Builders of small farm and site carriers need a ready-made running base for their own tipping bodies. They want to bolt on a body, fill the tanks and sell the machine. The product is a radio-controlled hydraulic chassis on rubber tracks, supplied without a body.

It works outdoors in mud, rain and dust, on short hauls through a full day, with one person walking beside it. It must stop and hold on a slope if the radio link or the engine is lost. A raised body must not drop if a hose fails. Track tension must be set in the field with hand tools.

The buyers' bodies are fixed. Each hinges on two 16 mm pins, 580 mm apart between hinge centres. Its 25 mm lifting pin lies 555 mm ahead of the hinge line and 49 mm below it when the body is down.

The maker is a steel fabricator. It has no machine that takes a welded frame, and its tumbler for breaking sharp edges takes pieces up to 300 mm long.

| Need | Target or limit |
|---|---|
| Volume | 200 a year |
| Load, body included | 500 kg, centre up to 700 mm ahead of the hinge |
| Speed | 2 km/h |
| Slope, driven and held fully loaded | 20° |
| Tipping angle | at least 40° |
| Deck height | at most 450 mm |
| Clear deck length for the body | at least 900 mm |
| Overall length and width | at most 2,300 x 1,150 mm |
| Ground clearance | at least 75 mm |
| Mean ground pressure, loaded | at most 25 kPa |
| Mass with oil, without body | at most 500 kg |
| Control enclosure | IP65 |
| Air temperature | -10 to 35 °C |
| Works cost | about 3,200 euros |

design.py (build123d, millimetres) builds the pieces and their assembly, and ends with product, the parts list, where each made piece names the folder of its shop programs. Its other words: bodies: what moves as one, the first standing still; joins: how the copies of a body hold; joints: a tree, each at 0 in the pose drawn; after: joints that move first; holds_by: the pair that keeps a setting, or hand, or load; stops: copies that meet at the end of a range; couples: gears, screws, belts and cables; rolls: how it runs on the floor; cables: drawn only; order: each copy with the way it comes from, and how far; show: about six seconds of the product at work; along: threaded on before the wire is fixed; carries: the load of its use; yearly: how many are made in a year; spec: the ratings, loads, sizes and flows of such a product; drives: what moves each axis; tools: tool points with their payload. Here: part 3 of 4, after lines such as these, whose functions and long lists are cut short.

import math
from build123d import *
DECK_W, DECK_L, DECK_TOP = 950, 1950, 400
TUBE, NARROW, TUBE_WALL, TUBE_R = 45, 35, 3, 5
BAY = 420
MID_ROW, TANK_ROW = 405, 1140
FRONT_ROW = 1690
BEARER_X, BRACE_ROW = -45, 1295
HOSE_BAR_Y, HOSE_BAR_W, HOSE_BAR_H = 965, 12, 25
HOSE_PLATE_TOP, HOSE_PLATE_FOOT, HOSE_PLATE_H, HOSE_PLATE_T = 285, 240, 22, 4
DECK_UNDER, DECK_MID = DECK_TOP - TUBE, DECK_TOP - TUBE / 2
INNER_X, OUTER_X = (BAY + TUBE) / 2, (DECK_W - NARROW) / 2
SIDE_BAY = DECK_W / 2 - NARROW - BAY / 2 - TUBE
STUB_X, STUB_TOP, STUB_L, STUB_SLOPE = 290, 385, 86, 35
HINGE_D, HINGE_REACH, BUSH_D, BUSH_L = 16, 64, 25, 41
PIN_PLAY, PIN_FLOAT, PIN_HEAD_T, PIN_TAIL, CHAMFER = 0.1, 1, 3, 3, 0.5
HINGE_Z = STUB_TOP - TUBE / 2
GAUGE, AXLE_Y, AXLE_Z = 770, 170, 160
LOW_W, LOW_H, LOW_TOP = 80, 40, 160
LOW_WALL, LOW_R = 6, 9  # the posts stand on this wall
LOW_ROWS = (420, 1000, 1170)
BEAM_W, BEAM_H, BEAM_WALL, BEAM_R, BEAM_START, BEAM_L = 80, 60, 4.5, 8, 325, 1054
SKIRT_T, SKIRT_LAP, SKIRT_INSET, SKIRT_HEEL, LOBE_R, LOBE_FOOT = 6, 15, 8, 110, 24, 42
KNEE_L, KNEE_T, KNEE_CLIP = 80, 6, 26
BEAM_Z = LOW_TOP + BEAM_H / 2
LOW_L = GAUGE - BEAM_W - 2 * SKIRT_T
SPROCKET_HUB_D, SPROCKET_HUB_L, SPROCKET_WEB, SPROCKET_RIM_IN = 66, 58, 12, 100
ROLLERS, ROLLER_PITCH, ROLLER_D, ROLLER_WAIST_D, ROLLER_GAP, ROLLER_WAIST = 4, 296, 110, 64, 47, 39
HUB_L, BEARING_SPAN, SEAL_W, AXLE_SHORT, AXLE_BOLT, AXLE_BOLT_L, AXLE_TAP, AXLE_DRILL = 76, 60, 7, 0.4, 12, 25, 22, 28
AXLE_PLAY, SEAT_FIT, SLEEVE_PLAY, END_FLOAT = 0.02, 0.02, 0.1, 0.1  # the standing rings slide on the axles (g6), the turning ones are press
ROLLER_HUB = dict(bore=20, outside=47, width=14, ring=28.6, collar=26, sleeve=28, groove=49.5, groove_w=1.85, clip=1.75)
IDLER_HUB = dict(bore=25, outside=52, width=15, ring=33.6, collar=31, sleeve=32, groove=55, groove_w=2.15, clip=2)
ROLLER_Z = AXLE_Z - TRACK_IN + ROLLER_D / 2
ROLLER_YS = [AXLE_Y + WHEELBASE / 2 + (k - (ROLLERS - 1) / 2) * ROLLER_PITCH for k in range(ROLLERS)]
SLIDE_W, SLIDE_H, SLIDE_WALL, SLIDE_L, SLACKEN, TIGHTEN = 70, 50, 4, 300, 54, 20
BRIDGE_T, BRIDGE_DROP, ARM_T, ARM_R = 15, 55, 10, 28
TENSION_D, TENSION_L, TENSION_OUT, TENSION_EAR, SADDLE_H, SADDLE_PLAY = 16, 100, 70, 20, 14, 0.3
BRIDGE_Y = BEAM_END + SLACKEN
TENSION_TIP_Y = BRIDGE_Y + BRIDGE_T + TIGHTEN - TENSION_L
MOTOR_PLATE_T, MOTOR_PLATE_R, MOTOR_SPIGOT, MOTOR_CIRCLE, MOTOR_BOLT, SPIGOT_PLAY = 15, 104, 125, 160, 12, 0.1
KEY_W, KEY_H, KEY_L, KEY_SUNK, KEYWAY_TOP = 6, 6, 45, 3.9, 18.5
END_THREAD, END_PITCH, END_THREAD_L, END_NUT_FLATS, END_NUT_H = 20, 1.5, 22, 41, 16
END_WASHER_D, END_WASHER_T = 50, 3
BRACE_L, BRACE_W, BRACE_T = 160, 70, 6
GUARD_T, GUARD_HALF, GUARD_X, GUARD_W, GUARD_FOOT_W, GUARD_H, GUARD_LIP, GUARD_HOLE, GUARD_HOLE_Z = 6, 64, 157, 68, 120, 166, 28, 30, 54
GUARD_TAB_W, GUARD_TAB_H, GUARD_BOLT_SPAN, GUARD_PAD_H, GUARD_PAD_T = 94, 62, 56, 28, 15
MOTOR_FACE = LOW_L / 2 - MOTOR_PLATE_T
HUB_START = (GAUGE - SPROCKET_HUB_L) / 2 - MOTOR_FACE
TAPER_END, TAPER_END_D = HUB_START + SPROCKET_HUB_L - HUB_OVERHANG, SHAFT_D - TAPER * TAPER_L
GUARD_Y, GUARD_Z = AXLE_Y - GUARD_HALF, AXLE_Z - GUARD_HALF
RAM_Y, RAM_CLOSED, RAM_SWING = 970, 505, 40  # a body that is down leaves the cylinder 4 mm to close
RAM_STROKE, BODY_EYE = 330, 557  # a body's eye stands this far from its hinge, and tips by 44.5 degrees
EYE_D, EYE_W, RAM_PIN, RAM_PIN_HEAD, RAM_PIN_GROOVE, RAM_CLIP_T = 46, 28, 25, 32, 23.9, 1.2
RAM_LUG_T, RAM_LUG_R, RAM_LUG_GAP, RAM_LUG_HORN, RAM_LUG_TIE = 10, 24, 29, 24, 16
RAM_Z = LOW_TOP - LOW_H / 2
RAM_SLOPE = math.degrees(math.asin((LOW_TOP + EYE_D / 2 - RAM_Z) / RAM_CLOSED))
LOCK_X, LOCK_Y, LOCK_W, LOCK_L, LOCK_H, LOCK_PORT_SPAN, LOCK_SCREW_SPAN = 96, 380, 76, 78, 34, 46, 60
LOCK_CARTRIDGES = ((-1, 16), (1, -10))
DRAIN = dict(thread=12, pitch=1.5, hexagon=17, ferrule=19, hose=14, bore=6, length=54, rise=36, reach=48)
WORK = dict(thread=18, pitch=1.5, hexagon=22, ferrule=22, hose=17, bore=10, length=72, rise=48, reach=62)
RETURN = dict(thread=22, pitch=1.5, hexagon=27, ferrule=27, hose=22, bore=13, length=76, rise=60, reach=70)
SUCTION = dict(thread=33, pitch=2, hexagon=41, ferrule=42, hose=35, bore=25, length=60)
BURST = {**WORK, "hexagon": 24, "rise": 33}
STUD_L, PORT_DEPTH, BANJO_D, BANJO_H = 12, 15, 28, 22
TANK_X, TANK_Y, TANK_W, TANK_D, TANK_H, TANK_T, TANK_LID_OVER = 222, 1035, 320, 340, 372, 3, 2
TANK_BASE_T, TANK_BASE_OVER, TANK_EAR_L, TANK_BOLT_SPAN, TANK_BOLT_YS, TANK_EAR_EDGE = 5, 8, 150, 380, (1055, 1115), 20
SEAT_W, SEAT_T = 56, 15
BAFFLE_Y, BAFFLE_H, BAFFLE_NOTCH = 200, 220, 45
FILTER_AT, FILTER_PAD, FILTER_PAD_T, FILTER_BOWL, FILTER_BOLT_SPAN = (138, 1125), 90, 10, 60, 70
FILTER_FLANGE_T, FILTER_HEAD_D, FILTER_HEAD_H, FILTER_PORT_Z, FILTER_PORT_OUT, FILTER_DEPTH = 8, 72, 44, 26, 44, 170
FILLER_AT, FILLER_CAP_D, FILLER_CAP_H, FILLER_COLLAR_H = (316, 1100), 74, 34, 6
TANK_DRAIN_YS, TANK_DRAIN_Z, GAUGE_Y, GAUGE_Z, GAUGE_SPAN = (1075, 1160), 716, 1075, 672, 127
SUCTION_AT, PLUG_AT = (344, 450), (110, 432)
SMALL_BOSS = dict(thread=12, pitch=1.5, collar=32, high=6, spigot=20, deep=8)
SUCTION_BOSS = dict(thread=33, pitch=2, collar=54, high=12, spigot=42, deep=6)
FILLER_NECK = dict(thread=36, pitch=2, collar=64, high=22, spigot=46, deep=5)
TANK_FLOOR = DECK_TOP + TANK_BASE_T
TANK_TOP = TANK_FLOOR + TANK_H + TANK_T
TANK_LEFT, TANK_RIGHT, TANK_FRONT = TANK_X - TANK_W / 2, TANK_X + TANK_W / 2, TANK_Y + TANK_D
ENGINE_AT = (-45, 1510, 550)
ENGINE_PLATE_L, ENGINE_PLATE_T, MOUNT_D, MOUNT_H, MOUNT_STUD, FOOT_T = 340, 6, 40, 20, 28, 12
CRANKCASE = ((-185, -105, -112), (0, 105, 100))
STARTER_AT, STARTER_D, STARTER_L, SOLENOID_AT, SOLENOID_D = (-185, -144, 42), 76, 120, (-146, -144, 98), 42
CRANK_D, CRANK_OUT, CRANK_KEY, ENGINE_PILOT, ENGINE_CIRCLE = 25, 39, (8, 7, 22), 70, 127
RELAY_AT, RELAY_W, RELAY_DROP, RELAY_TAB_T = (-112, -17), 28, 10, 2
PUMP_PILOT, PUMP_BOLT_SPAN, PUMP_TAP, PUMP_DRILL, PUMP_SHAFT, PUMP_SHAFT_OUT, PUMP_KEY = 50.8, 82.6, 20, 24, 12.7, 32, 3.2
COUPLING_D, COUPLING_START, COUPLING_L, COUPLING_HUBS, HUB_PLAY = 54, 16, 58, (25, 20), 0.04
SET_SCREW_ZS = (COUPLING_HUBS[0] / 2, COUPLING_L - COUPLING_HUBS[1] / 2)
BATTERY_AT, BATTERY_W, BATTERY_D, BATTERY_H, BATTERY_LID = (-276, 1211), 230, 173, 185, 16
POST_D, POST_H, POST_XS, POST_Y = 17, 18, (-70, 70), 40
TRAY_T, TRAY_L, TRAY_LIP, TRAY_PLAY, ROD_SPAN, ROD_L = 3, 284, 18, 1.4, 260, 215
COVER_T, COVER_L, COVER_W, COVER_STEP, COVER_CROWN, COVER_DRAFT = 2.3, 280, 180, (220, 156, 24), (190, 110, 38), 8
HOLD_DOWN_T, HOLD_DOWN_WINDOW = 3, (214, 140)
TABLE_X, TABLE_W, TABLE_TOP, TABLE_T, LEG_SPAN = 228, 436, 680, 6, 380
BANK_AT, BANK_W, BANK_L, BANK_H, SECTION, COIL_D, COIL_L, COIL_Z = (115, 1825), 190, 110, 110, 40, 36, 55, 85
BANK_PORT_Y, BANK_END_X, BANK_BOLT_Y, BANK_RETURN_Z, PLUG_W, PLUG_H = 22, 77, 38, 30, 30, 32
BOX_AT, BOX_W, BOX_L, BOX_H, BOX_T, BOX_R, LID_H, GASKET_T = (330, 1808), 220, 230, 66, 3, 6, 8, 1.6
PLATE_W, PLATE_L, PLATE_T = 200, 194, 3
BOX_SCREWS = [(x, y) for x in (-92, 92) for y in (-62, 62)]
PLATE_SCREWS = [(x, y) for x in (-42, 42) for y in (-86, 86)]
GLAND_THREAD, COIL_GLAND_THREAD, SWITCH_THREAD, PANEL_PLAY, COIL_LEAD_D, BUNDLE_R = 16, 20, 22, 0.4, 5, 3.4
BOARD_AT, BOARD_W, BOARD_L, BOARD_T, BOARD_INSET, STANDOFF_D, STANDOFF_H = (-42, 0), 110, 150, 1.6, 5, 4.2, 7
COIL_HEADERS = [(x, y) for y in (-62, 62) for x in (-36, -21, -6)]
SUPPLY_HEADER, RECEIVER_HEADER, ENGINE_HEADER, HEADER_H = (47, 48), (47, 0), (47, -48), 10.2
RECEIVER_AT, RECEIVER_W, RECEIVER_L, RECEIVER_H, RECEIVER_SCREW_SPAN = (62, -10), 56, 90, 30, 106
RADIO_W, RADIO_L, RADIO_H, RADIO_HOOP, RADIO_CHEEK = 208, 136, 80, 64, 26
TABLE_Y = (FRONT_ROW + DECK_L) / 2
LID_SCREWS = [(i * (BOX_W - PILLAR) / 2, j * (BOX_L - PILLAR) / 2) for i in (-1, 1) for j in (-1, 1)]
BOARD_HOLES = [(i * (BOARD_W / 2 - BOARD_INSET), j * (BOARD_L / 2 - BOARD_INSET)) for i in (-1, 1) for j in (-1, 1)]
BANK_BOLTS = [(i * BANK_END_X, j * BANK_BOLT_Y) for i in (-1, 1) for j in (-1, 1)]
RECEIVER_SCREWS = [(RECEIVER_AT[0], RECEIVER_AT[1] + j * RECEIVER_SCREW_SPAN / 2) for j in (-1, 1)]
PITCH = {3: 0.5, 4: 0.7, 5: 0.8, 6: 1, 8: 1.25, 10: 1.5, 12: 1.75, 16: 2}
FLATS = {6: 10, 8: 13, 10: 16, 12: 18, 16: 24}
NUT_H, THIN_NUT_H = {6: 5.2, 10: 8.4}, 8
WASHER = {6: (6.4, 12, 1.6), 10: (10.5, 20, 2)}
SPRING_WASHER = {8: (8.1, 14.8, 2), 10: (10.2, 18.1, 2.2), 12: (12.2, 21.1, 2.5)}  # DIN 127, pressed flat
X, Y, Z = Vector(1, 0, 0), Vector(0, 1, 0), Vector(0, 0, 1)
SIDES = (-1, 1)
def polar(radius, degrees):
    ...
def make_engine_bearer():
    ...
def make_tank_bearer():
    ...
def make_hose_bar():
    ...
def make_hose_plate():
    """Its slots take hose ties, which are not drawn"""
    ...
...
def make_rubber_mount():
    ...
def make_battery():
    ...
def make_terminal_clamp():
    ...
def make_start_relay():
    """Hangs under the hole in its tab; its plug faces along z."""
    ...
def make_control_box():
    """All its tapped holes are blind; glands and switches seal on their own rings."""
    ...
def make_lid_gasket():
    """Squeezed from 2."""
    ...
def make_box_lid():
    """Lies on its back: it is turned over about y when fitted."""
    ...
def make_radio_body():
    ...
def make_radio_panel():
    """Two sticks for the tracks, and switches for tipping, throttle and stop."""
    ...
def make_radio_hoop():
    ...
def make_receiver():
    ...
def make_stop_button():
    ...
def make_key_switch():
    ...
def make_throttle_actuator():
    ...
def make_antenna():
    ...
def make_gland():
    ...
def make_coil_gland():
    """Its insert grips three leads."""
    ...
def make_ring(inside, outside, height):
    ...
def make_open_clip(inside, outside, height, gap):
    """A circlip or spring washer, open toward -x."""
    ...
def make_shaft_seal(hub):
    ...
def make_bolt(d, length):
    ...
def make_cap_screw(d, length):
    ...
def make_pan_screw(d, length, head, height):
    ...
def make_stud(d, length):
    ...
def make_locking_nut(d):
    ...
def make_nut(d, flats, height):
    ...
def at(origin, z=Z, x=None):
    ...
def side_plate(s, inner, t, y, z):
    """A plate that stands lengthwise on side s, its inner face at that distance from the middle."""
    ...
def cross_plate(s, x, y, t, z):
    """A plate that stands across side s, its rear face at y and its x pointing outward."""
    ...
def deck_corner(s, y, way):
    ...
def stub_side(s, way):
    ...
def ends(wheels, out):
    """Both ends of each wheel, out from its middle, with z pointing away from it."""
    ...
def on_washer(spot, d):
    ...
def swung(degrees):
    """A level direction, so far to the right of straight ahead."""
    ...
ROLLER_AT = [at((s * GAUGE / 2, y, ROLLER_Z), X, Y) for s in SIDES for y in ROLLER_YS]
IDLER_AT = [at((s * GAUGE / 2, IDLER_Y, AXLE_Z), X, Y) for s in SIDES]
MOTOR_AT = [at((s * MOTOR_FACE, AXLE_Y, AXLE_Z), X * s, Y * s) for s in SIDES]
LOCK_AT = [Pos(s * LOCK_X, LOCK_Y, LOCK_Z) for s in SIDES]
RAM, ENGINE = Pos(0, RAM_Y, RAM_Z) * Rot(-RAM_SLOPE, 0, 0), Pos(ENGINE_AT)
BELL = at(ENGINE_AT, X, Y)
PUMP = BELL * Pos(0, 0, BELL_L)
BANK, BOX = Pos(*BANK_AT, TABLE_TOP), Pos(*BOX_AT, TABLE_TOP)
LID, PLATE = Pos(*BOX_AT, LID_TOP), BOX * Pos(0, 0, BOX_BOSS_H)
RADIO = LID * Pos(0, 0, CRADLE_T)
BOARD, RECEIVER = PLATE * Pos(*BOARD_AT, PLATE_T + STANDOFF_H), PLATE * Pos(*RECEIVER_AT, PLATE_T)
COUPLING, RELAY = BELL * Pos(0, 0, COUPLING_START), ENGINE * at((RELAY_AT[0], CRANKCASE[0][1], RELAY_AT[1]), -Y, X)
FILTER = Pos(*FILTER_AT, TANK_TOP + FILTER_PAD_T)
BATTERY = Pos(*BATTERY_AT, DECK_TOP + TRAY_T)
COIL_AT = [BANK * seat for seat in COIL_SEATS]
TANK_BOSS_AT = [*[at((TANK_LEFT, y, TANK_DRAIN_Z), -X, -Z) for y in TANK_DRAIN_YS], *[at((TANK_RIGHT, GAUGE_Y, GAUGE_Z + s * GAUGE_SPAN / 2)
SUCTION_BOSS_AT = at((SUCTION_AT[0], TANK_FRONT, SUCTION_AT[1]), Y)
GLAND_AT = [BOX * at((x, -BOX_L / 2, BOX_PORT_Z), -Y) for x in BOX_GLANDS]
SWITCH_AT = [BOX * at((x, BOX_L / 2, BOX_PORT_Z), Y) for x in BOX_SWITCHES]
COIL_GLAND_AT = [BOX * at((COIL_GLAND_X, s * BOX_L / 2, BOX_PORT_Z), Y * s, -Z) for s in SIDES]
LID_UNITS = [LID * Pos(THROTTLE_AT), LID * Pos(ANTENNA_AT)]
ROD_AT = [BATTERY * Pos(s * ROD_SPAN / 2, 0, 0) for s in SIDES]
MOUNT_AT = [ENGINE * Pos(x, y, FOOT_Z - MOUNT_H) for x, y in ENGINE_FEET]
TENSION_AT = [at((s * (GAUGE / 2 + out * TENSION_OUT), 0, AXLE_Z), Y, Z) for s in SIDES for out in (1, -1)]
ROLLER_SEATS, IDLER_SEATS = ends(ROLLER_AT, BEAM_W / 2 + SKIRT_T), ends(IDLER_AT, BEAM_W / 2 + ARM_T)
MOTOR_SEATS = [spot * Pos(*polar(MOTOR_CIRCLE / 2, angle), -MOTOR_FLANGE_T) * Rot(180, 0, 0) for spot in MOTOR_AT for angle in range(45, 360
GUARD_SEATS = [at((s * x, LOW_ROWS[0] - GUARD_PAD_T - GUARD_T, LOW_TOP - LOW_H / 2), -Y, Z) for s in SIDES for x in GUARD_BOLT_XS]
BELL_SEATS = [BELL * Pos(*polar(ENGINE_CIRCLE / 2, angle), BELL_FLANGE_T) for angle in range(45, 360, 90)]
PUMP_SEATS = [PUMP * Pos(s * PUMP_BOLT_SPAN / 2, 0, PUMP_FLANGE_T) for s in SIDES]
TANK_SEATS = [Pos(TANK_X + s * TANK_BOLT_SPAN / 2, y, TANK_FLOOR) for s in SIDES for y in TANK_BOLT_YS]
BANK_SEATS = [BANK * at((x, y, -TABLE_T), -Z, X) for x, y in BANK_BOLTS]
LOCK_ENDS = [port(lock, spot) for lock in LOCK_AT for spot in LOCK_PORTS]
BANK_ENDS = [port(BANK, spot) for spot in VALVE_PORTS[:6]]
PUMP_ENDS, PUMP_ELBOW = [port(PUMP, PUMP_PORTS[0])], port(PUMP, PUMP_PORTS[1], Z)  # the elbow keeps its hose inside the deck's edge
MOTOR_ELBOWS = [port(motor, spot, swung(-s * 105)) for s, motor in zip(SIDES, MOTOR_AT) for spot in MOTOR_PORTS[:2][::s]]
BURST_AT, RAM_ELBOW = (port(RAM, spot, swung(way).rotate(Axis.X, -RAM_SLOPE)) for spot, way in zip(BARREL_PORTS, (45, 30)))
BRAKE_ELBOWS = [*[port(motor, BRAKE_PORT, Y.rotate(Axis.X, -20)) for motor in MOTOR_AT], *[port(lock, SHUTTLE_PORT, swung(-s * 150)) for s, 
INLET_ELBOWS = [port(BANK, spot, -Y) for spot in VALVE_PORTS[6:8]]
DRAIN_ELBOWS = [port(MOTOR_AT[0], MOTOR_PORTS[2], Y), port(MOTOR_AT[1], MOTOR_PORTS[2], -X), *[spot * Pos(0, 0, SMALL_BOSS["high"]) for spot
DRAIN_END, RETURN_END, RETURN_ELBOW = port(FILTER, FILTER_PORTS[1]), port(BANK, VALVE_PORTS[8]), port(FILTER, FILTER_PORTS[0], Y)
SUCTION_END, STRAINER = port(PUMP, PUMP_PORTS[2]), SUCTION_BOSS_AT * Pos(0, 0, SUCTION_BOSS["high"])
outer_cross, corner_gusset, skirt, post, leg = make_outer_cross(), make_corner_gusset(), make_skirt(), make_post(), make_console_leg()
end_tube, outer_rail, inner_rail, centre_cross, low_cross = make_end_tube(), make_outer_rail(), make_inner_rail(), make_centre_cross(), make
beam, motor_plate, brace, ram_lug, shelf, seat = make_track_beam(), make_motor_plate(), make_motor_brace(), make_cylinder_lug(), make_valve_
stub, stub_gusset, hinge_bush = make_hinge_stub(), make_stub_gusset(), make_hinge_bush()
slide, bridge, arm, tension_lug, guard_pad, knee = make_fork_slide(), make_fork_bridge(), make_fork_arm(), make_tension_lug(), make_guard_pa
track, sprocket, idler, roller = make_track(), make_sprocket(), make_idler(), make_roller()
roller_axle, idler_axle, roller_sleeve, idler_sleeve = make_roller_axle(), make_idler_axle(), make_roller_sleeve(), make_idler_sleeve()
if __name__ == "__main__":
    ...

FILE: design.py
    roller_inner, idler_inner = (make_ring(hub["bore"], hub["ring"], hub["width"]) for hub in (ROLLER_HUB, IDLER_HUB))
    roller_outer, idler_outer = (make_ring(hub["ring"] + 0.1, hub["outside"], hub["width"]) for hub in (ROLLER_HUB, IDLER_HUB))
    roller_clip, idler_clip = (make_open_clip(hub["outside"] - 6, hub["groove"], hub["clip"], 8) for hub in (ROLLER_HUB, IDLER_HUB))
    roller_seal, idler_seal = make_shaft_seal(ROLLER_HUB), make_shaft_seal(IDLER_HUB)
    motor_case, motor_shaft, shaft_key, end_washer = make_motor_case(), make_motor_shaft(), make_key(KEY_W, KEY_H, KEY_L), make_end_washer()
    lock, cartridge, coil_plug, small_boss, mount = make_counterbalance_valve(), make_cartridge(), make_coil_plug(), make_small_boss(), make_rubber_mount()
    work_end, work_elbow, drain_elbow, banjo = make_hose_end(WORK), make_hose_elbow(WORK), make_hose_elbow(DRAIN), make_plug_bolt(24)
    clamp, hoop, gland, coil_gland, rod, standoff = make_terminal_clamp(), make_radio_hoop(), make_gland(), make_coil_gland(), make_stud(6, ROD_L), make_ring(3, STANDOFF_D, PLATE_T + STANDOFF_H)
    axle_bolt, tension_screw, end_nut, motor_screw = make_bolt(AXLE_BOLT, AXLE_BOLT_L), make_bolt(TENSION_D, TENSION_L), make_nut(END_THREAD, END_NUT_FLATS, END_NUT_H), make_cap_screw(MOTOR_BOLT, 45)
    bolt_10, bank_bolt, pump_screw, lock_screw, filter_screw, box_screw = make_bolt(10, 20), make_bolt(8, 20), make_cap_screw(8, 30), make_cap_screw(6, 40), make_cap_screw(6, 16), make_cap_screw(5, 16)
    lid_screw, board_screw, plate_screw, receiver_screw = make_cap_screw(4, 20), make_pan_screw(3, 6, 5.6, 2.4), make_cap_screw(5, 12), make_cap_screw(5, 8)
    thin_nut, nut_6, set_screw = make_nut(TENSION_D, FLATS[TENSION_D], THIN_NUT_H), make_nut(6, FLATS[6], NUT_H[6]), make_stud(6, 12)
    lock_nut_6, lock_nut_10 = make_locking_nut(6), make_locking_nut(10)
    spring_8, spring_10, spring_12 = (make_open_clip(*SPRING_WASHER[d], 1) for d in (8, 10, 12))
    gland_nut, coil_gland_nut, switch_nut, washer_6, washer_10 = make_nut(GLAND_THREAD, 19, 4), make_nut(COIL_GLAND_THREAD, 24, 5), make_nut(SWITCH_THREAD, 27, 5), make_ring(*WASHER[6]), make_ring(*WASHER[10])
    deck_corners = [*[(s, y, way) for s in SIDES for y, way in ((TUBE, 1), (MID_ROW + (TUBE - NARROW) / 2, -1), (MID_ROW + (TUBE + NARROW) / 2, 1))], (-1, TANK_ROW, -1)]
    hub_face, cover_rim = HUB_START + SPROCKET_HUB_L, BATTERY_H + HOLD_DOWN_T + COVER_T

    assembly = Compound(children=[
        *[Pos(0, y + LOW_W / 2, LOW_TOP - LOW_H / 2) * low_cross for y in LOW_ROWS],  # Low cross member
        *[at((s * (GUARD_X + GUARD_TAB_W / 2), LOW_ROWS[0], LOW_TOP - LOW_H / 2), -Y, X) * guard_pad for s in SIDES],  # Guard pad
        *[at((s * GAUGE / 2, BEAM_START + BEAM_L / 2, BEAM_Z), Z, Y) * beam for s in SIDES],  # Track beam
        *[side_plate(s, x, SKIRT_T, ROLLER_YS[0], ROLLER_Z) * skirt for x in (LOW_L / 2, (GAUGE + BEAM_W) / 2) for s in SIDES],  # Skirt
        *[cross_plate(-s, (BEAM_W - GAUGE) / 2, y + LOW_W - LOW_R - KNEE_T, KNEE_T, LOW_TOP) * knee for y in LOW_ROWS for s in SIDES],  # Beam knee
        *[side_plate(s, MOTOR_FACE, MOTOR_PLATE_T, AXLE_Y, AXLE_Z) * motor_plate for s in SIDES],  # Motor plate
        *[at((s * MOTOR_FACE, LOW_ROWS[0], LOW_TOP - LOW_R - BRACE_T * (s < 0)), -Z * s, -Y) * brace for s in SIDES],  # Motor brace
        *[side_plate(s, RAM_LUG_GAP / 2, RAM_LUG_T, RAM_Y, RAM_Z) * ram_lug for s in SIDES],  # Cylinder lug
        *[Pos(s * LOCK_X, LOCK_Y, LOW_TOP) * shelf for s in SIDES],  # Valve shelf
        *[at((s * GAUGE / 2, TENSION_TIP_Y, AXLE_Z), -Y, X) * tension_lug for s in SIDES],  # Tension lug
        *[at((s * INNER_X, y + LOW_R + TUBE / 2, (LOW_TOP + DECK_UNDER) / 2), -X, Z) * post for y in LOW_ROWS for s in SIDES],  # Post
        *[at((s * INNER_X, DECK_L / 2, DECK_MID), Z, Y) * inner_rail for s in SIDES],  # Inner rail
        *[Pos(0, y + TUBE / 2, DECK_MID) * centre_cross for y in (MID_ROW, TANK_ROW, FRONT_ROW)],  # Centre cross tube
        *[Pos(s * (INNER_X + (TUBE + SIDE_BAY) / 2), y, DECK_MID) * outer_cross for y in (MID_ROW + TUBE / 2, TANK_ROW + NARROW / 2, FRONT_ROW + NARROW / 2) for s in SIDES],  # Outer cross tube
        *[at((s * OUTER_X, DECK_L / 2, DECK_MID), Z, Y * s) * outer_rail for s in SIDES],  # Outer rail
        *[at((0, (DECK_L + s * (DECK_L - TUBE)) / 2, DECK_MID), Z, -X * s) * end_tube for s in SIDES],  # End tube
        at((BEARER_X, (TANK_ROW + TUBE + FRONT_ROW) / 2, DECK_MID), Z, Y) * make_engine_bearer(),  # Engine bearer-1
        Pos((BEARER_X + TUBE / 2 + BAY / 2) / 2, BRACE_ROW + TUBE / 2, DECK_MID) * make_tank_bearer(),  # Tank bearer-1
        *[deck_corner(*corner) * corner_gusset for corner in deck_corners],  # Corner gusset
        *[at((s * STUB_X, 0, HINGE_Z), Z, -Y) * stub for s in SIDES],  # Hinge stub
        *[stub_side(s, way) * stub_gusset for s in SIDES for way in SIDES],  # Stub gusset
        *[at((s * STUB_X, -HINGE_REACH, HINGE_Z), X) * hinge_bush for s in SIDES],  # Hinge bush
        Pos(0, HOSE_BAR_Y + HOSE_BAR_W / 2, DECK_TOP - HOSE_BAR_H / 2) * make_hose_bar(),  # Hose bar-1
        at((0, HOSE_BAR_Y + (HOSE_BAR_W + HOSE_PLATE_T) / 2, DECK_TOP - HOSE_BAR_H), -Y, X) * make_hose_plate(),  # Hose plate-1
        *[Pos(TANK_X + s * TANK_BOLT_SPAN / 2, TANK_ROW, DECK_TOP - SEAT_T) * seat for s in SIDES],  # Tank seat
        Pos(*ENGINE_AT[:2], DECK_TOP) * make_engine_plate(),  # Engine plate-1
        Pos(*BATTERY_AT, DECK_TOP) * make_battery_tray(),  # Battery tray-1
        *[at((TABLE_X + s * LEG_SPAN / 2, y, (DECK_TOP + TABLE_TOP - TABLE_T) / 2), -X, Z) * leg for y in (FRONT_ROW + NARROW / 2, DECK_L - TUBE / 2) for s in SIDES],  # Console leg
        Pos(TABLE_X, TABLE_Y, TABLE_TOP - TABLE_T) * make_console_table(),  # Console table-1

        *[spot * roller for spot in ROLLER_AT],  # Roller
        *[spot * roller_axle for spot in ROLLER_AT],  # Roller axle
        *[spot * roller_inner for spot in ends(ROLLER_AT, BEARING_SPAN / 2 - ROLLER_HUB["width"])],  # Roller inner ring
        *[spot * roller_outer for spot in ends(ROLLER_AT, BEARING_SPAN / 2 - ROLLER_HUB["width"])],  # Roller outer ring
        *[spot * roller_clip for spot in ends(ROLLER_AT, clip_seat(ROLLER_HUB))],  # Roller circlip
        *[spot * roller_sleeve for spot in ends(ROLLER_AT, BEARING_SPAN / 2)],  # Roller sleeve
        *[spot * roller_seal for spot in ends(ROLLER_AT, BEARING_SPAN / 2)],  # Roller seal
        *[spot * spring_12 for spot in ROLLER_SEATS],  # Roller spring washer
        *[on_washer(spot, 12) * axle_bolt for spot in ROLLER_SEATS],  # Roller bolt
        *[spot * idler for spot in IDLER_AT],  # Idler
        *[spot * idler_axle for spot in IDLER_AT],  # Idler axle
        *[spot * idler_inner for spot in ends(IDLER_AT, BEARING_SPAN / 2 - IDLER_HUB["width"])],  # Idler inner ring
        *[spot * idler_outer for spot in ends(IDLER_AT, BEARING_SPAN / 2 - IDLER_HUB["width"])],  # Idler outer ring
        *[spot * idler_clip for spot in ends(IDLER_AT, clip_seat(IDLER_HUB))],  # Idler circlip
        *[spot * idler_sleeve for spot in ends(IDLER_AT, BEARING_SPAN / 2)],  # Idler sleeve
        *[spot * idler_seal for spot in ends(IDLER_AT, BEARING_SPAN / 2)],  # Idler seal
        *[spot * spring_12 for spot in IDLER_SEATS],  # Idler spring washer
        *[on_washer(spot, 12) * axle_bolt for spot in IDLER_SEATS],  # Idler bolt
        *[at((s * GAUGE / 2, BRIDGE_Y - SLIDE_L / 2, BEAM_Z), Z, Y) * slide for s in SIDES],  # Fork slide
        *[cross_plate(s, GAUGE / 2, BRIDGE_Y, BRIDGE_T, BEAM_Z) * bridge for s in SIDES],  # Fork bridge
        *[spot * Pos(0, 0, out) * arm for spot in IDLER_AT for out in (-BEAM_W / 2 - ARM_T, BEAM_W / 2)],  # Fork arm
        *[spot * Pos(0, 0, TENSION_TIP_Y + TENSION_L) * tension_screw for spot in TENSION_AT],  # Tension screw
        *[spot * Pos(0, 0, BRIDGE_Y - THIN_NUT_H) * thin_nut for spot in TENSION_AT],  # Lock nut

        *[spot * motor_case for spot in MOTOR_AT],  # Travel motor
        *[spot * motor_shaft for spot in MOTOR_AT],  # Motor shaft
        *[spot * spring_12 for spot in MOTOR_SEATS],  # Motor spring washer
        *[on_washer(spot, 12) * motor_screw for spot in MOTOR_SEATS],  # Motor screw
        *[spot * KEY_SEAT * shaft_key for spot in MOTOR_AT],  # Shaft key
        *[at((s * GAUGE / 2, AXLE_Y, AXLE_Z), X * s, Z) * sprocket for s in SIDES],  # Sprocket
        *[spot * Pos(0, 0, hub_face) * end_washer for spot in MOTOR_AT],  # End washer
        *[spot * Pos(0, 0, hub_face + END_WASHER_T) * end_nut for spot in MOTOR_AT],  # End nut
        Pos(-GUARD_X, GUARD_Y, GUARD_Z) * make_left_motor_guard(),  # Left motor guard-1
        Pos(GUARD_X, GUARD_Y, GUARD_Z) * make_right_motor_guard(),  # Right motor guard-1
        *[spot * spring_10 for spot in GUARD_SEATS],  # Guard spring washer
        *[on_washer(spot, 10) * bolt_10 for spot in GUARD_SEATS],  # Guard bolt
        *[Pos(s * GAUGE / 2, AXLE_Y, AXLE_Z) * track for s in SIDES],  # Track

        RAM * make_barrel(),  # Cylinder barrel-1
        RAM * make_piston_rod(),  # Piston rod-1
        RAM * make_rod_eye(),  # Rod eye-1
        RAM * at((-(RAM_LUG_GAP + PIN_FLOAT) / 2 - RAM_LUG_T, 0, 0), X) * make_cylinder_pin(),  # Cylinder pin-1
        RAM * at(((RAM_LUG_GAP + PIN_FLOAT + END_FLOAT) / 2 + RAM_LUG_T, 0, 0), X, Z) * make_open_clip(RAM_PIN_GROOVE, 31, RAM_CLIP_T, 4),  # Cylinder circlip-1
        *[spot * lock for spot in LOCK_AT],  # Counterbalance valve
        *[spot * at((s * way * LOCK_W / 2, y, 0), X * s * way) * cartridge for s, spot in zip(SIDES, LOCK_AT) for way, y in LOCK_CARTRIDGES],  # Valve cartridge
        *[spot * Pos(0, j * LOCK_SCREW_SPAN / 2, LOCK_H / 2) * lock_screw for spot in LOCK_AT for j in SIDES],  # Valve screw

        *[spot * mount for spot in MOUNT_AT],  # Rubber mount
        *[spot * at((0, 0, -ENGINE_PLATE_T), -Z, X) * lock_nut_10 for spot in MOUNT_AT],  # Mount nut
        *[spot * Pos(0, 0, MOUNT_H + FOOT_T) * washer_10 for spot in MOUNT_AT],  # Foot washer
        *[spot * Pos(0, 0, MOUNT_H + FOOT_T + WASHER[10][2]) * lock_nut_10 for spot in MOUNT_AT],  # Foot nut
        ENGINE * make_crankcase(),  # Crankcase-1
        ENGINE * make_crankshaft(),  # Crankshaft-1
        ENGINE * make_dipstick(),  # Dipstick-1
        ENGINE * make_fan_cowl(),  # Fan cowl-1
        ENGINE * make_recoil_starter(),  # Recoil starter-1
        ENGINE * make_muffler(),  # Muffler-1
        ENGINE * make_tail_pipe(),  # Tail pipe-1
        ENGINE * make_air_cleaner(),  # Air cleaner-1
        ENGINE * make_fuel_tank(),  # Fuel tank-1
        ENGINE * make_fuel_cap(),  # Fuel cap-1
        ENGINE * make_starter_motor(),  # Starter motor-1
        ENGINE * make_starter_solenoid(),  # Starter solenoid-1
        RELAY * make_start_relay(),  # Start relay-1
        RELAY * Pos(0, 0, RELAY_TAB_T) * make_cap_screw(6, 12),  # Relay screw-1
        COUPLING * make_coupling(),  # Coupling-1

        COUPLING * Pos(0, 0, COUPLING_HUBS[0]) * make_spider(),  # Spider-1
        COUPLING * at((0, 0, COUPLING_L), -Z, -X) * make_pump_hub(),  # Pump hub-1
        *[COUPLING * at((0, -d / 2 - 12, z), -Y) * set_screw for d, z in zip((CRANK_D, PUMP_SHAFT), SET_SCREW_ZS)],  # Coupling set screw
        BELL * make_bell_housing(),  # Bell housing-1
        *[spot * spring_8 for spot in BELL_SEATS],  # Bell spring washer
        *[on_washer(spot, 8) * pump_screw for spot in BELL_SEATS],  # Bell screw
        PUMP * make_pump_case(),  # Pump-1
        PUMP * make_pump_shaft(),  # Pump shaft-1
        *[spot * spring_8 for spot in PUMP_SEATS],  # Pump spring washer
        *[on_washer(spot, 8) * pump_screw for spot in PUMP_SEATS],  # Pump screw

        Pos(TANK_X, TANK_Y, DECK_TOP) * make_tank_base(),  # Tank base-1
        at((TANK_RIGHT, TANK_Y, TANK_FLOOR), Y, -X) * make_tank_rear_wall(),  # Tank rear wall-1
        at((TANK_LEFT, TANK_FRONT, TANK_FLOOR), -Y, X) * make_tank_front_wall(),  # Tank front wall-1
        at((TANK_X, TANK_Y + BAFFLE_Y, TANK_FLOOR), -Y, X) * make_tank_baffle(),  # Tank baffle-1
        Pos(TANK_X, TANK_Y + TANK_D / 2, TANK_TOP - TANK_T) * make_tank_lid(),  # Tank lid-1
        Pos(*FILTER_AT, TANK_TOP) * make_filter_pad(),  # Filter pad-1
        Pos(*FILLER_AT, TANK_TOP) * make_filler_neck(),  # Filler neck-1
        *[spot * small_boss for spot in TANK_BOSS_AT],  # Small boss
        SUCTION_BOSS_AT * make_suction_boss(),  # Suction boss-1
        *[spot * spring_10 for spot in TANK_SEATS],  # Tank spring washer
        *[on_washer(spot, 10) * bolt_10 for spot in TANK_SEATS],  # Tank bolt
        FILTER * make_filter_head(),  # Return filter-1
        FILTER * make_filter_lid(),  # Filter lid-1
        FILTER * make_filter_plug(),  # Filter plug-1
        *[FILTER * Pos(i * FILTER_BOLT_SPAN / 2, j * FILTER_BOLT_SPAN / 2, FILTER_FLANGE_T) * filter_screw for i in SIDES for j in SIDES],  # Filter screw
        Pos(*FILLER_AT, TANK_TOP + FILLER_NECK["high"]) * make_filler_cap(),  # Filler cap-1
        at((TANK_RIGHT + SMALL_BOSS["high"], GAUGE_Y, GAUGE_Z), X, Z) * make_sight_gauge(),  # Sight gauge-1
        *[spot * Pos(0, 0, SMALL_BOSS["high"] + 12) * banjo for spot in TANK_BOSS_AT[2:4]],  # Banjo bolt
        TANK_BOSS_AT[4] * Pos(0, 0, SMALL_BOSS["high"]) * make_plug_bolt(STUD_L),  # Drain plug-1
        STRAINER * make_strainer(),  # Suction strainer-1

        BANK * make_valve_bank(),  # Valve bank-1
        *[spot * coil_plug for spot in COIL_AT],  # Coil plug
        *[spot * spring_8 for spot in BANK_SEATS],  # Bank spring washer
        *[on_washer(spot, 8) * bank_bolt for spot in BANK_SEATS],  # Bank bolt
        *[spot * work_end for spot in LOCK_ENDS + BANK_ENDS + PUMP_ENDS],  # Hose end
        *[spot * work_elbow for spot in [*MOTOR_ELBOWS, RAM_ELBOW, *INLET_ELBOWS, PUMP_ELBOW]],  # Hose elbow
        BURST_AT * make_burst_valve(),  # Burst valve-1
        *[spot * drain_elbow for spot in BRAKE_ELBOWS],  # Brake elbow
        *[spot * drain_elbow for spot in DRAIN_ELBOWS],  # Drain elbow
        DRAIN_END * make_hose_end(DRAIN),  # Drain end-1
        RETURN_END * make_hose_end(RETURN),  # Return end-1
        RETURN_ELBOW * make_hose_elbow(RETURN),  # Return elbow-1
        SUCTION_END * make_hose_end(SUCTION),  # Suction end-1

        BATTERY * make_battery(),  # Battery-1
        BATTERY * Pos(POST_XS[0], POST_Y, BATTERY_H) * Rot(0, 0, -20) * clamp,  # Minus clamp-1
        BATTERY * Pos(POST_XS[1], POST_Y, BATTERY_H) * clamp,  # Plus clamp-1
        BATTERY * Pos(0, 0, BATTERY_H) * make_battery_frame(),  # Battery frame-1
        BATTERY * Pos(0, 0, BATTERY_H + HOLD_DOWN_T) * make_battery_cover(),  # Battery cover-1
        *[spot * Pos(0, 0, ROD_L - 14) * rod for spot in ROD_AT],  # Battery rod
        *[spot * Pos(0, 0, z) * nut_6 for z in (-TRAY_T - NUT_H[6], 0) for spot in ROD_AT],  # Rod nut
        *[spot * Pos(0, 0, cover_rim) * washer_6 for spot in ROD_AT],  # Rod washer
        *[spot * Pos(0, 0, cover_rim + WASHER[6][2]) * lock_nut_6 for spot in ROD_AT],  # Cover nut

        BOX * make_control_box(),  # Control box-1
        PLATE * make_mounting_plate(),  # Mounting plate-1
        *[PLATE * Pos(x, y, PLATE_T) * plate_screw for x, y in PLATE_SCREWS],  # Plate screw
        *[PLATE * Pos(BOARD_AT) * Pos(hole) * standoff for hole in BOARD_HOLES],  # Standoff
        BOARD * make_driver_board(),  # Driver board-1
        *[BOARD * Pos(*hole, BOARD_T) * board_screw for hole in BOARD_HOLES],  # Board screw
        RECEIVER * make_receiver(),  # Receiver-1
        *[BOX * at((x, y, -TABLE_T), -Z, X) * box_screw for x, y in BOX_SCREWS],  # Box screw
        *[PLATE * Pos(x, y, PLATE_T + 2) * receiver_screw for x, y in RECEIVER_SCREWS],  # Receiver screw
        *[spot * gland for spot in GLAND_AT],  # Cable gland
        *[spot * coil_gland for spot in COIL_GLAND_AT],  # Coil gland
        *[spot * Pos(0, 0, -BOX_T - 5) * coil_gland_nut for spot in COIL_GLAND_AT],  # Coil gland nut
        SWITCH_AT[0] * make_key_switch(),  # Key switch-1
        SWITCH_AT[1] * make_stop_button(),  # Stop button-1
        *[spot * Pos(0, 0, -BOX_T - 5) * switch_nut for spot in SWITCH_AT],  # Switch nut
        BOX * Pos(0, 0, BOX_H) * make_lid_gasket(),  # Lid gasket-1
        LID * Rot(0, 180, 0) * make_box_lid(),  # Box lid-1
        LID * make_radio_cradle(),  # Radio cradle-1
        LID_UNITS[0] * make_throttle_actuator(),  # Throttle actuator-1
        LID_UNITS[1] * make_antenna(),  # Antenna-1
        *[spot * Pos(0, 0, -BOX_T - 4) * gland_nut for spot in GLAND_AT + LID_UNITS],  # Gland nut
        *[LID * Pos(spot) * lid_screw for spot in LID_SCREWS],  # Lid screw
        RADIO * make_radio_body(),  # Transmitter-1
        RADIO * make_radio_panel(),  # Transmitter panel-1
        *[RADIO * Pos(s * (RADIO_W / 2 - 19), 0, 0) * hoop for s in SIDES],  # Transmitter hoop
    ])


def copies(name, *numbers):
    return [f"{name}-{n}" for n in numbers]


def first(name, count):
    return copies(name, *range(1, count + 1))


def pair(name, n):
    """The two copies that belong to the nth wheel or side."""
    return copies(name, 2 * n - 1, 2 * n)


def made(material, finish, *names, **more):
    return {name: {"folder": name.lower().replace(" ", "_"), "material": material, "finish": finish, **more} for name in names}


def standard(size, *names, finish="zinc steel"):
    return {name: {"bought": size, "finish": finish} for name in names}


def bought(name, material, finish, grams, *threads, **more):
    return {"bought": name, "material": material, "finish": finish, "grams": grams, **({"threads": list(threads)} if threads else {}), **more}


def thread(d, pitch, start, way, length, male=False):
    return {"male": male, "d": d, "pitch": pitch, "from": list(Vector(start)), "to": list(Vector(start) + way * length)}


def tapped(d, start, way, length):
    return thread(d, PITCH[d], start, way, length)


def port_threads(spots):
    return [thread(size["thread"], size["pitch"], mouth, way, STUD_L + 1) for mouth, way, size in spots]


def stud_thread(size, length=STUD_L):
    return thread(size["thread"], size["pitch"], (0, 0, 0), -Z, length, male=True)


def boss_thread(size):
    return [thread(size["thread"], size["pitch"], (0, 0, size["high"]), -Z, size["high"] + size["deep"])]


def put(names, way=None, travel=0, **more):
    return {"put": [names] if isinstance(names, str) else names, **({"from": list(way), "travel": travel} if way else {}), **more}


def both_sides(name, travel, out=1, start=1):
    """A left and a right copy, each from its own side, or with out = -1 from the middle."""
    return [put(f"{name}-{start + k}", X * s * out, travel) for k, s in enumerate(SIDES)]


def screwed_in(names, spots, travel=20):
    return [put(name, Plane(spot).z_dir, travel) for name, spot in zip(names, spots)]


def wheel_steps(kind, n):
    """A roller or idler is built on the bench, circlips first, and its two bolts are started there."""
    inner, outer = pair(f"{kind} inner ring", n), pair(f"{kind} outer ring", n)
    return {"group": f"{kind.lower()} {n}", "steps": [
        put(f"{kind}-{n}"), *both_sides(f"{kind} circlip", 40, start=2 * n - 1), put([inner[0], outer[0]], -X, 60), put(f"{kind} axle-{n}", X, 110), put([inner[1], outer[1]], X, 60),
        *[step for part in ("seal", "sleeve", "spring washer", "bolt") for step in both_sides(f"{kind} {part}", 40, start=2 * n - 1)]]}


def hub_joins(kind, n):
    return [[part, f"{kind}-{n}", how] for name, how in (("outer ring", "press"), ("seal", "press"), ("circlip", "snap")) for part in pair(f"{kind} {name}", n)]


def wheel_body(kind, n):
    return [f"{kind}-{n}", *pair(f"{kind} outer ring", n), *pair(f"{kind} circlip", n), *pair(f"{kind} seal", n)]


def welds(piece, *others):
    return [[piece, other, "weld"] for other in others]


def mouth(spot, size, body="frame"):
    """Where a hose leaves a straight end."""
    plane = Plane(spot)
    return body, plane.origin + plane.z_dir * size["length"], plane.z_dir


def elbow_mouth(spot, size, body="frame"):
    plane = Plane(spot)
    return body, plane.origin + plane.z_dir * size["rise"] + plane.x_dir * size["reach"], plane.x_dir


def lead(spot, point, way):
    """Where a wire leaves a part, given in that part's own coordinates."""
    plane = Plane(spot * at(point, way))
    return "frame", plane.origin, plane.z_dir


def tipping(stroke):
    """The cylinder's two joints at this stroke, as a body would guide them."""
    level, rise, length = RAM_Y + HINGE_REACH, HINGE_Z - RAM_Z, RAM_CLOSED + stroke
    base = math.hypot(level, rise)
    swing = math.atan2(rise, level) + math.acos((base ** 2 + length ** 2 - BODY_EYE ** 2) / (2 * base * length))
    return {"cylinder swing": round(math.degrees(swing) - RAM_SLOPE, 1), "tipping stroke": stroke}


def run(d, start, via, end, finish="black rubber"):
    """A hose or cable from one mouth to another. A point on the way is (x, y, z), or that and a direction."""
    points = [start[1], *[Vector(p[:3]) for p in via], end[1]]
    ways = [start[2], *[Vector(p[3]) if len(p) > 3 else (b - a).normalized() * (c - b).length + (c - b).normalized() * (b - a).length for p, a, b, c in zip(via, points, points[1:], points[2:])], -end[2]]
    bodies = [start[0], *["frame"] * len(via), end[0]]
    return {"d": d, "finish": finish, "through": [[body, list(point), list(way.normalized())] for body, point, way in zip(bodies, points, ways)]}


STEEL, FRAME_STEEL, BLACK, PLATED = "mild steel S235", "structural steel S355", "#101214 paint", "zinc steel"
ENGINE_UNIT = "air-cooled diesel engine 192F, 8.2 kW at 3600 rpm, 25 N m at 2880 rpm, 12 V starter, alternator and stop solenoid"
MOTOR_UNIT = "orbital hydraulic motor 315 cm3, 16 MPa, with tapered shaft, output bearings and spring-applied brake 450 N m, released at 2 MPa"
RAM_UNIT = "double-acting hydraulic cylinder 50/28 x 330, 16 MPa"
PUMP_UNIT = "tandem gear pump 4.2 + 4.2 cm3, SAE AA"
COUPLING_UNIT = "jaw coupling L095 with polyester spider, 60 N m, bores 25 and 12.7 with keyways"
BANK_UNIT = "three-section solenoid valve 12 V 24 W, 20 l/min, reliefs at 16 MPa, two open-centre motor spools and a throttled cylinder spool with pilot-operated check valve"
LOCK_UNIT = "dual counterbalance valve 25 l/min with brake-release shuttle"
BOX_UNIT = "die-cast enclosure 230 x 220 x 76, IP66, with lid and gasket, supplied drilled"
FILTER_UNIT = "tank-top return filter 40 l/min"
RADIO_UNIT = "radio transmitter with two sticks and its own cells"
ENGINE_PARTS = copies("Crankcase", 1) + [f"{name}-1" for name in ("Crankshaft", "Dipstick", "Fan cowl", "Recoil starter", "Muffler", "Tail pipe", "Air cleaner", "Fuel tank", "Fuel cap", "Starter motor", "Starter solenoid")]
HANDS = list(zip((1, 2), SIDES, ("left", "right")))
WHEELS = range(1, 2 * ROLLERS + 1)
PAYLOAD, TRAVEL_RPM, NUT_TURN = 500, 43, 360 / PITCH[TENSION_D]
SCREWS = [(2 * n - 1 + k, n, f"{hand} {place}") for n, _, hand in HANDS for k, place in enumerate(("outer", "inner"))]
NUT_RUN = BRIDGE_Y - THIN_NUT_H - TENSION_TIP_Y
UNLOCKED = {n: {f"{name} lock": NUT_RUN * NUT_TURN for _, side, name in SCREWS if side == n} for n, _, _ in HANDS}

hoses = [
    run(SUCTION["hose"], mouth(SUCTION_END, SUCTION), [(170, 1679, 525), (242, 1711, 494), (314, 1679, 463), (SUCTION_AT[0], 1602, SUCTION_AT[1], (0, -1, 0))], mouth(STRAINER, SUCTION)),
    run(WORK["hose"], mouth(PUMP_ENDS[0], WORK), [(88, 1540, 765), (52, 1640, 828)], elbow_mouth(INLET_ELBOWS[0], WORK), "dark grey rubber"),
    run(WORK["hose"], elbow_mouth(PUMP_ELBOW, WORK), [(226, 1602, 770)], elbow_mouth(INLET_ELBOWS[1], WORK)),
    run(RETURN["hose"], mouth(RETURN_END, RETURN), [(146, 1606, 735), (235, 1535, 795), (283, 1460, 835), (280, 1330, 832)], elbow_mouth(RETURN_ELBOW, RETURN), "dark grey rubber"),
    run(WORK["hose"], mouth(BANK_ENDS[1], WORK), [(75, 1845, 420), (60, 1720, 270), (0, 1450, 250), (-52, 1146, 255), (-82, 938, 230), (-100, 757, 200), (-117, 600, 184)], mouth(LOCK_ENDS[2], WORK)),
    run(WORK["hose"], mouth(BANK_ENDS[0], WORK), [(75, 1802, 430), (62, 1700, 305), (15, 1450, 285), (-34, 1146, 270), (-64, 938, 238), (-80, 757, 205), (-74, 600, 184)], mouth(LOCK_ENDS[3], WORK)),
    run(WORK["hose"], mouth(BANK_ENDS[4], WORK), [(155, 1802, 430), (152, 1700, 305), (148, 1450, 285), (138, 1150, 260), (103, 941, 230), (85, 759, 205), (74, 600, 188)], mouth(LOCK_ENDS[6], WORK)),
    run(WORK["hose"], mouth(BANK_ENDS[5], WORK), [(155, 1845, 420), (140, 1720, 258), (80, 1450, 222), (48, 1100, 205), (62, 840, 178), (100, 650, 170)], mouth(LOCK_ENDS[7], WORK)),
    run(WORK["hose"], mouth(BANK_ENDS[3], WORK), [(115, 1845, 420), (112, 1720, 270), (105, 1400, 275), (100, 1135, 250, (0, -1, -0.1))], elbow_mouth(BURST_AT, BURST, "cylinder")),
    run(WORK["hose"], mouth(BANK_ENDS[2], WORK), [(115, 1802, 430), (105, 1700, 305), (60, 1400, 315), (34, 1064, 318, (0.3, -1, -0.1))], elbow_mouth(RAM_ELBOW, WORK, "cylinder")),
    # Each counterbalance valve serves the motor opposite, so that no hose bends under R 80. They arch over the cylinder's rod, and the brake lines pass under it
    run(WORK["hose"], mouth(LOCK_ENDS[0], WORK), [(-101, 199, 204), (-35, 158, 248), (51, 167, 270)], elbow_mouth(MOTOR_ELBOWS[3], WORK)),
    run(WORK["hose"], mouth(LOCK_ENDS[1], WORK), [(-75, 193, 197), (-30, 118, 243), (54, 106, 270)], elbow_mouth(MOTOR_ELBOWS[2], WORK)),
    run(WORK["hose"], mouth(LOCK_ENDS[4], WORK), [(69, 198, 201), (13, 130, 259), (-50, 116, 274)], elbow_mouth(MOTOR_ELBOWS[0], WORK)),
    run(WORK["hose"], mouth(LOCK_ENDS[5], WORK), [(110, 196, 205), (34, 144, 267), (-50, 156, 280)], elbow_mouth(MOTOR_ELBOWS[1], WORK)),
    run(DRAIN["hose"], elbow_mouth(BRAKE_ELBOWS[2], DRAIN), [(-20, 298, 132), (49, 282, 139), (79, 264, 148)], elbow_mouth(BRAKE_ELBOWS[1], DRAIN)),
    run(DRAIN["hose"], elbow_mouth(BRAKE_ELBOWS[3], DRAIN), [(13, 295, 119), (-25, 286, 118), (-74, 269, 135)], elbow_mouth(BRAKE_ELBOWS[0], DRAIN)),
    run(DRAIN["hose"], elbow_mouth(DRAIN_ELBOWS[0], DRAIN), [(-190, 330, 255), (-142, 496, 228), (-108, 734, 225), (-108, 930, 238), (-126, 1044, 300), (-122, 1070, 400), (-75, 1075, 505), (-27, 1090, 590), (-22, 1105, 664), (-31, 1117, 751), (-8, 1123, 796)], mouth(DRAIN_END, DRAIN)),
    run(DRAIN["hose"], elbow_mouth(DRAIN_ELBOWS[1], DRAIN), [(65, 131, 259), (32, 113, 246), (-98, 125, 235), (-116, 157, 245), (-115, 241, 264), (-114, 318, 272), (-111, 406, 270), (-76, 542, 255), (-64, 704, 248), (-46, 897, 268), (-14, 1020, 305), (-12, 1056, 390), (-12, 1065, 475), (2, 1072, 580)], elbow_mouth(DRAIN_ELBOWS[2], DRAIN)),
    run(DRAIN["hose"], elbow_mouth(DRAIN_ELBOWS[4], DRAIN), [(-12, 1770, 545), (8, 1600, 470), (25, 1400, 465), (22, 1230, 520)], elbow_mouth(DRAIN_ELBOWS[3], DRAIN)),
]


def header(place, across=0):
    return lead(BOARD, (place[0], place[1] + across, BOARD_T + HEADER_H), Z)


def coil_lead(k):
    return lead(COIL_AT[k], (0, (COIL_D + PLUG_H) / 2, 20 + PLUG_W), Z)


def relay_pin(x, y):
    return lead(RELAY, (x, y - RELAY_DROP - RELAY_W / 2, RELAY_W), Z)


def plugged(d, start, via, end, heading, finish="black rubber"):
    """A lead that comes level along its heading, and turns down into a plug at over three diameters' radius."""
    r, way = 3.2 * d, swung(heading)
    turn = [(*(end[1] + Z * rise * r - way * (1 - back) * r), tuple(way * rise - Z * back)) for back, rise in (polar(1, 90), polar(1, 45))]
    return run(d, start, [*via, *turn], end, finish)


def entering(gland, offset=(0, 0)):
    """A lead's straight way in through a gland."""
    return [(*(gland * Pos(*offset, z)).position, tuple(-Plane(gland).z_dir)) for z in (27, -9)]


BUNDLE = [polar(BUNDLE_R, angle) for angle in (0, 240, 120)]
PLUS_LEAD, MINUS_LEAD = (lead(BATTERY * Pos(x, POST_Y, BATTERY_H) * Rot(0, 0, turn), (24, 0, 9), X) for x, turn in zip(POST_XS[::-1], (0, -20)))
wires = [
    run(10, PLUS_LEAD, [(-160, 1251, 602, (1, 0, 0.1)), (-99, 1262, 610), (-45, 1321, 635), (-67, 1358, 646)], lead(ENGINE, Vector(SOLENOID_AT) + X * 94, X), "#c0281e plastic"),
    run(10, MINUS_LEAD, [(-260, 1228, 603), (-205, 1226, 606), (-166, 1227, 603, (1, 0, 0)), (-131, 1232, 598), (-103, 1258, 560), (-117, 1331, 506)], lead(ENGINE, (-75, CRANKCASE[0][1], -50), -Y)),
    run(7, lead(BATTERY, (POST_XS[1], POST_Y - 13, BATTERY_H + 5), -Y), [(-198, 1214, 595), (-166, 1203, 603, (1, 0, 0)), (-130, 1202, 610), (-88, 1233, 622), (4, 1300, 626), (60, 1410, 622), (230, 1440, 640), (345, 1570, 690),
                                                                         *entering(GLAND_AT[1]), (352, 1790, 724), (380, 1845, 736)], lead(SWITCH_AT[1], (-3, 3, -36), -Z), "#c98a8a plastic"),
    plugged(7, lead(ENGINE, (-2, -85, 120), X), [(2, 1470, 715), (4, 1560, 800), (14, 1650, 850), (100, 1690, 872), (200, 1650, 850), (305, 1608, 765), *entering(GLAND_AT[0])], header(ENGINE_HEADER), 12),
    run(5, lead(LID_UNITS[0], (0, 0, 92), Z), [(190, 1711, 900), (90, 1696, 905), (6, 1640, 864), (-2, 1520, 720), (-18, 1420, 625)], lead(ENGINE, (-18, -118, 12), Z)),
    plugged(COIL_LEAD_D, coil_lead(0), [(100, 1672, 788), (180, 1636, 745), (246, 1640, 727), *entering(COIL_GLAND_AT[0], BUNDLE[1])], header(COIL_HEADERS[0]), -20),
    plugged(COIL_LEAD_D, coil_lead(1), [(135, 1680, 790), (200, 1640, 752), (251, 1634, 734), *entering(COIL_GLAND_AT[0], BUNDLE[0])], header(COIL_HEADERS[1]), 0),
    plugged(COIL_LEAD_D, coil_lead(2), [(168, 1680, 790), (215, 1636, 765), (258, 1636, 745), *entering(COIL_GLAND_AT[0], BUNDLE[2])], header(COIL_HEADERS[2]), 20),
    plugged(COIL_LEAD_D, coil_lead(3), [(87, 1962, 791), (168, 1955, 740), (248, 1974, 737), *entering(COIL_GLAND_AT[1], BUNDLE[2])], header(COIL_HEADERS[3]), 200),
    plugged(COIL_LEAD_D, coil_lead(4), [(130, 1956, 795), (195, 1976, 745), (252, 1976, 725), *entering(COIL_GLAND_AT[1], BUNDLE[0])], header(COIL_HEADERS[4]), 180),
    plugged(COIL_LEAD_D, coil_lead(5), [(170, 1956, 796), (225, 1970, 770), (262, 1973, 748), *entering(COIL_GLAND_AT[1], BUNDLE[1])], header(COIL_HEADERS[5]), 160),
    run(4, lead(SWITCH_AT[1], (4, -4, -36), -Z), [(390, 1870, 724), (372, 1863, 724), (355, 1870, 724)], lead(SWITCH_AT[0], (4, 4, -36), -Z), "#c0281e plastic"),
    plugged(4, lead(SWITCH_AT[0], (-2, 0, -36), -Z), [], header(SUPPLY_HEADER, -5), 200, "#c0281e plastic"),
    plugged(2.5, lead(SWITCH_AT[0], (4, -6, -36), -Z), [], header(SUPPLY_HEADER, 5), 190, "#e0c030 plastic"),
    run(6, lead(RECEIVER, (0, 10, RECEIVER_H), Z), [(386, 1808, 741), (373, 1808, 747), (353, 1808, 743), (340, 1808, 732)], header(RECEIVER_HEADER)),
    run(3, lead(LID_UNITS[1], (0, 0, -10), -Z), [(416, 1730, 731), (410, 1760, 739)], lead(RECEIVER, (15, -25, RECEIVER_H), Z)),
    run(4, lead(LID_UNITS[0], (0, 0, -10), -Z), [(241, 1718, 733), (240, 1736, 721), (250, 1770, 734), (320, 1779, 743), (367, 1774, 748), (377, 1774, 740)], lead(RECEIVER, (-10, -25, RECEIVER_H), Z)),
    run(4, lead(ENGINE, Vector(SOLENOID_AT) + Vector(88, -4, 0), -Y), [(-100, 1338, 620), (-104, 1335, 540), (-135, 1348, 506)], relay_pin(7, -7), "#c0281e plastic"),
    run(4, lead(ENGINE, Vector(SOLENOID_AT) + Vector(70, -SOLENOID_D / 2, 0), -Y), [(-122, 1318, 620), (-135, 1316, 550), (-155, 1348, 518)], relay_pin(-7, 7), "#e0c030 plastic"),
    run(4, lead(ENGINE, (-25, -108, 75), -Y), [(-74, 1368, 600), (-92, 1350, 548), (-128, 1352, 522)], relay_pin(7, 7)),
]

product = {
    "name": "Hydraulic tracked chassis",
    "yearly": 200,
    "pieces": {
        **made(FRAME_STEEL, BLACK, "Low cross member", "Track beam", "Post", "Inner rail", "Centre cross tube", "Outer cross tube", "Outer rail", "End tube", "Engine bearer", "Tank bearer",
               "Hinge stub", "Console leg", "Fork slide", "Skirt", "Cylinder lug", "Fork arm"),
        **made(STEEL, BLACK, "Beam knee", "Motor brace", "Tension lug", "Corner gusset", "Stub gusset", "Hose bar", "Hose plate", "Engine plate", "Battery tray", "Left motor guard", "Right motor guard",
               "Battery frame", "Tank base", "Tank rear wall", "Tank front wall", "Tank baffle", "Tank lid"),
        **made(FRAME_STEEL, BLACK, "Motor plate", threads=[tapped(MOTOR_BOLT, (*polar(MOTOR_CIRCLE / 2, angle), 0), Z, MOTOR_PLATE_T) for angle in range(45, 360, 90)]),
        **made(STEEL, BLACK, "Guard pad", "Valve shelf", "Tank seat", "Console table", "Filter pad", "Hinge bush"),
        **made(STEEL, BLACK, "Fork bridge", threads=[tapped(TENSION_D, (s * TENSION_OUT, AXLE_Z - BEAM_Z, 0), Z, BRIDGE_T) for s in SIDES]),
        **made(STEEL, BLACK, "Small boss", threads=boss_thread(SMALL_BOSS)),
        **made(STEEL, BLACK, "Suction boss", threads=boss_thread(SUCTION_BOSS)),
        **made(STEEL, BLACK, "Filler neck", threads=boss_thread(FILLER_NECK)),
        **made("steel C45", PLATED, "Cylinder pin", "Roller axle", "Idler axle", "Roller sleeve", "Idler sleeve"),
        **made(STEEL, PLATED, "End washer", "Mounting plate"),
        **made("cast iron", BLACK, "Roller"),
        **made("ductile iron", BLACK, "Sprocket", "Idler"),  # EN-GJS-700-2
        **made("aluminium 6061-T6", BLACK, "Bell housing"),
        **made("steel DC01", "#6f7a82 paint", "Radio cradle"),
        **made("PP", "#33373a plastic", "Battery cover"),
        **made("FR4", "green", "Driver board"),

        "Track": bought("rubber track 180 x 72 x 50 with steel cords and cores", "rubber", "#3a3a38 rubber", 37500),
        "Travel motor": bought(MOTOR_UNIT, "cast iron", "#1c86c4 paint", 14000, *port_threads([*MOTOR_PORTS, BRAKE_PORT])),
        "Motor shaft": bought(MOTOR_UNIT, "steel", "steel", 1500, thread(END_THREAD, END_PITCH, (0, 0, TAPER_END), Z, END_THREAD_L, male=True)),
        "Shaft key": bought("parallel key DIN 6885 A 6 x 6 x 45", "steel", "steel", 12),
        "End nut": bought("all-metal self-locking shaft nut M20 x 1.5, 41 across flats", "steel", PLATED, 145, thread(END_THREAD, END_PITCH, (0, 0, 0), Z, END_NUT_H)),
        "Cylinder barrel": bought(RAM_UNIT, "steel", "#d0303a paint", 3900, *port_threads(BARREL_PORTS)),
        "Piston rod": bought(RAM_UNIT, "steel", "chrome", 2100),
        "Rod eye": bought(RAM_UNIT, "steel", "#d0303a paint", 600),
        "Counterbalance valve": bought(LOCK_UNIT, "steel", "#77736a paint", 1300, *port_threads([*LOCK_PORTS, SHUTTLE_PORT])),
        "Valve cartridge": bought(LOCK_UNIT, "steel", PLATED, 60),
        "Crankcase": bought(ENGINE_UNIT, "aluminium", "#55565a paint", 25000, *[tapped(8, (0, *polar(ENGINE_CIRCLE / 2, angle)), -X, 18) for angle in range(45, 360, 90)],
                            tapped(6, (RELAY_AT[0], CRANKCASE[0][1], RELAY_AT[1]), Y, 14)),
        "Crankshaft": bought(ENGINE_UNIT, "steel", "steel", 14500),
        "Dipstick": bought(ENGINE_UNIT, "PA6", "#e0582a plastic", 30),
        "Fan cowl": bought(ENGINE_UNIT, "steel", "#c8283c paint", 1500),
        "Recoil starter": bought(ENGINE_UNIT, "steel", "#3c3e3a paint", 1100),
        "Muffler": bought(ENGINE_UNIT, "steel", "#1c2028 paint", 3000),
        "Tail pipe": bought(ENGINE_UNIT, "steel", "#606062 paint", 200),
        "Air cleaner": bought(ENGINE_UNIT, "steel", "#26282c paint", 900),
        "Fuel tank": bought(ENGINE_UNIT, "steel", "#c8283c paint", 1700),
        "Fuel cap": bought(ENGINE_UNIT, "PA6", "black plastic", 60),
        "Starter motor": bought(ENGINE_UNIT, "steel", "#4a4a4c paint", 2600),
        "Starter solenoid": bought(ENGINE_UNIT, "steel", "#b8b478 paint", 400),
        "Rubber mount": bought("rubber bobbin mount 40 x 20, two M10 studs", "steel", "black rubber", 80, thread(10, PITCH[10], (0, 0, 0), -Z, MOUNT_STUD, True), thread(10, PITCH[10], (0, 0, MOUNT_H), Z, MOUNT_STUD, True)),
        **{name: bought(COUPLING_UNIT, "steel", "blackened steel", grams, tapped(6, (0, -COUPLING_D / 2, length / 2), Y, (COUPLING_D - bore) / 2))
           for name, grams, length, bore in zip(("Coupling", "Pump hub"), (370, 360), COUPLING_HUBS, (CRANK_D, PUMP_SHAFT))},
        "Spider": bought(COUPLING_UNIT, "TPE", "#d8c8a0 plastic", 20),
        "Start relay": bought("sealed relay 12 V 40 A with coil diode, tab and plug", "PA6", "black plastic", 45),
        "Pump": bought(PUMP_UNIT, "aluminium", "#303234 paint", 2600, *port_threads(PUMP_PORTS)),
        "Pump shaft": bought(PUMP_UNIT, "steel", "steel", 170),
        "Valve bank": bought(BANK_UNIT, "cast iron", "#6a6a66 paint", 12300, *port_threads(VALVE_PORTS), *[tapped(8, (x, y, 0), Z, 18) for x, y in BANK_BOLTS]),
        "Coil plug": bought(BANK_UNIT, "PA6", "#d04858 plastic", 25),
        "Return filter": bought(FILTER_UNIT, "aluminium", "aluminium", 900, *port_threads(FILTER_PORTS)),
        "Filter lid": bought(FILTER_UNIT, "aluminium", "#d84858 paint", 120),
        "Filter plug": bought(FILTER_UNIT, "steel", "blackened steel", 15),
        "Filler cap": bought("filler breather cap M36 x 2", "steel", "chrome", 180, stud_thread(FILLER_NECK, 16)),
        "Sight gauge": bought("oil level sight gauge, 127 between centres", "aluminium", "aluminium", 110),
        "Banjo bolt": bought("banjo bolt M12 x 1.5 with bonded seal", "steel", PLATED, 25, stud_thread(SMALL_BOSS, 24)),
        "Drain plug": bought("magnetic drain plug M12 x 1.5 with bonded seal", "steel", PLATED, 20, stud_thread(SMALL_BOSS)),
        "Suction strainer": bought("suction strainer M33 x 2 with hose end DN25", "steel", PLATED, 330, stud_thread(SUCTION)),
        "Hose end": bought("straight hose end DN10 with stud M18 x 1.5", "steel", PLATED, 130, stud_thread(WORK)),
        "Hose elbow": bought("elbow hose end DN10 with stud M18 x 1.5", "steel", PLATED, 160, stud_thread(WORK)),
        "Burst valve": bought("hose-burst valve M18 x 1.5, shuts at 12 l/min, with banjo hose end DN10", "steel", PLATED, 240, stud_thread(BURST)),
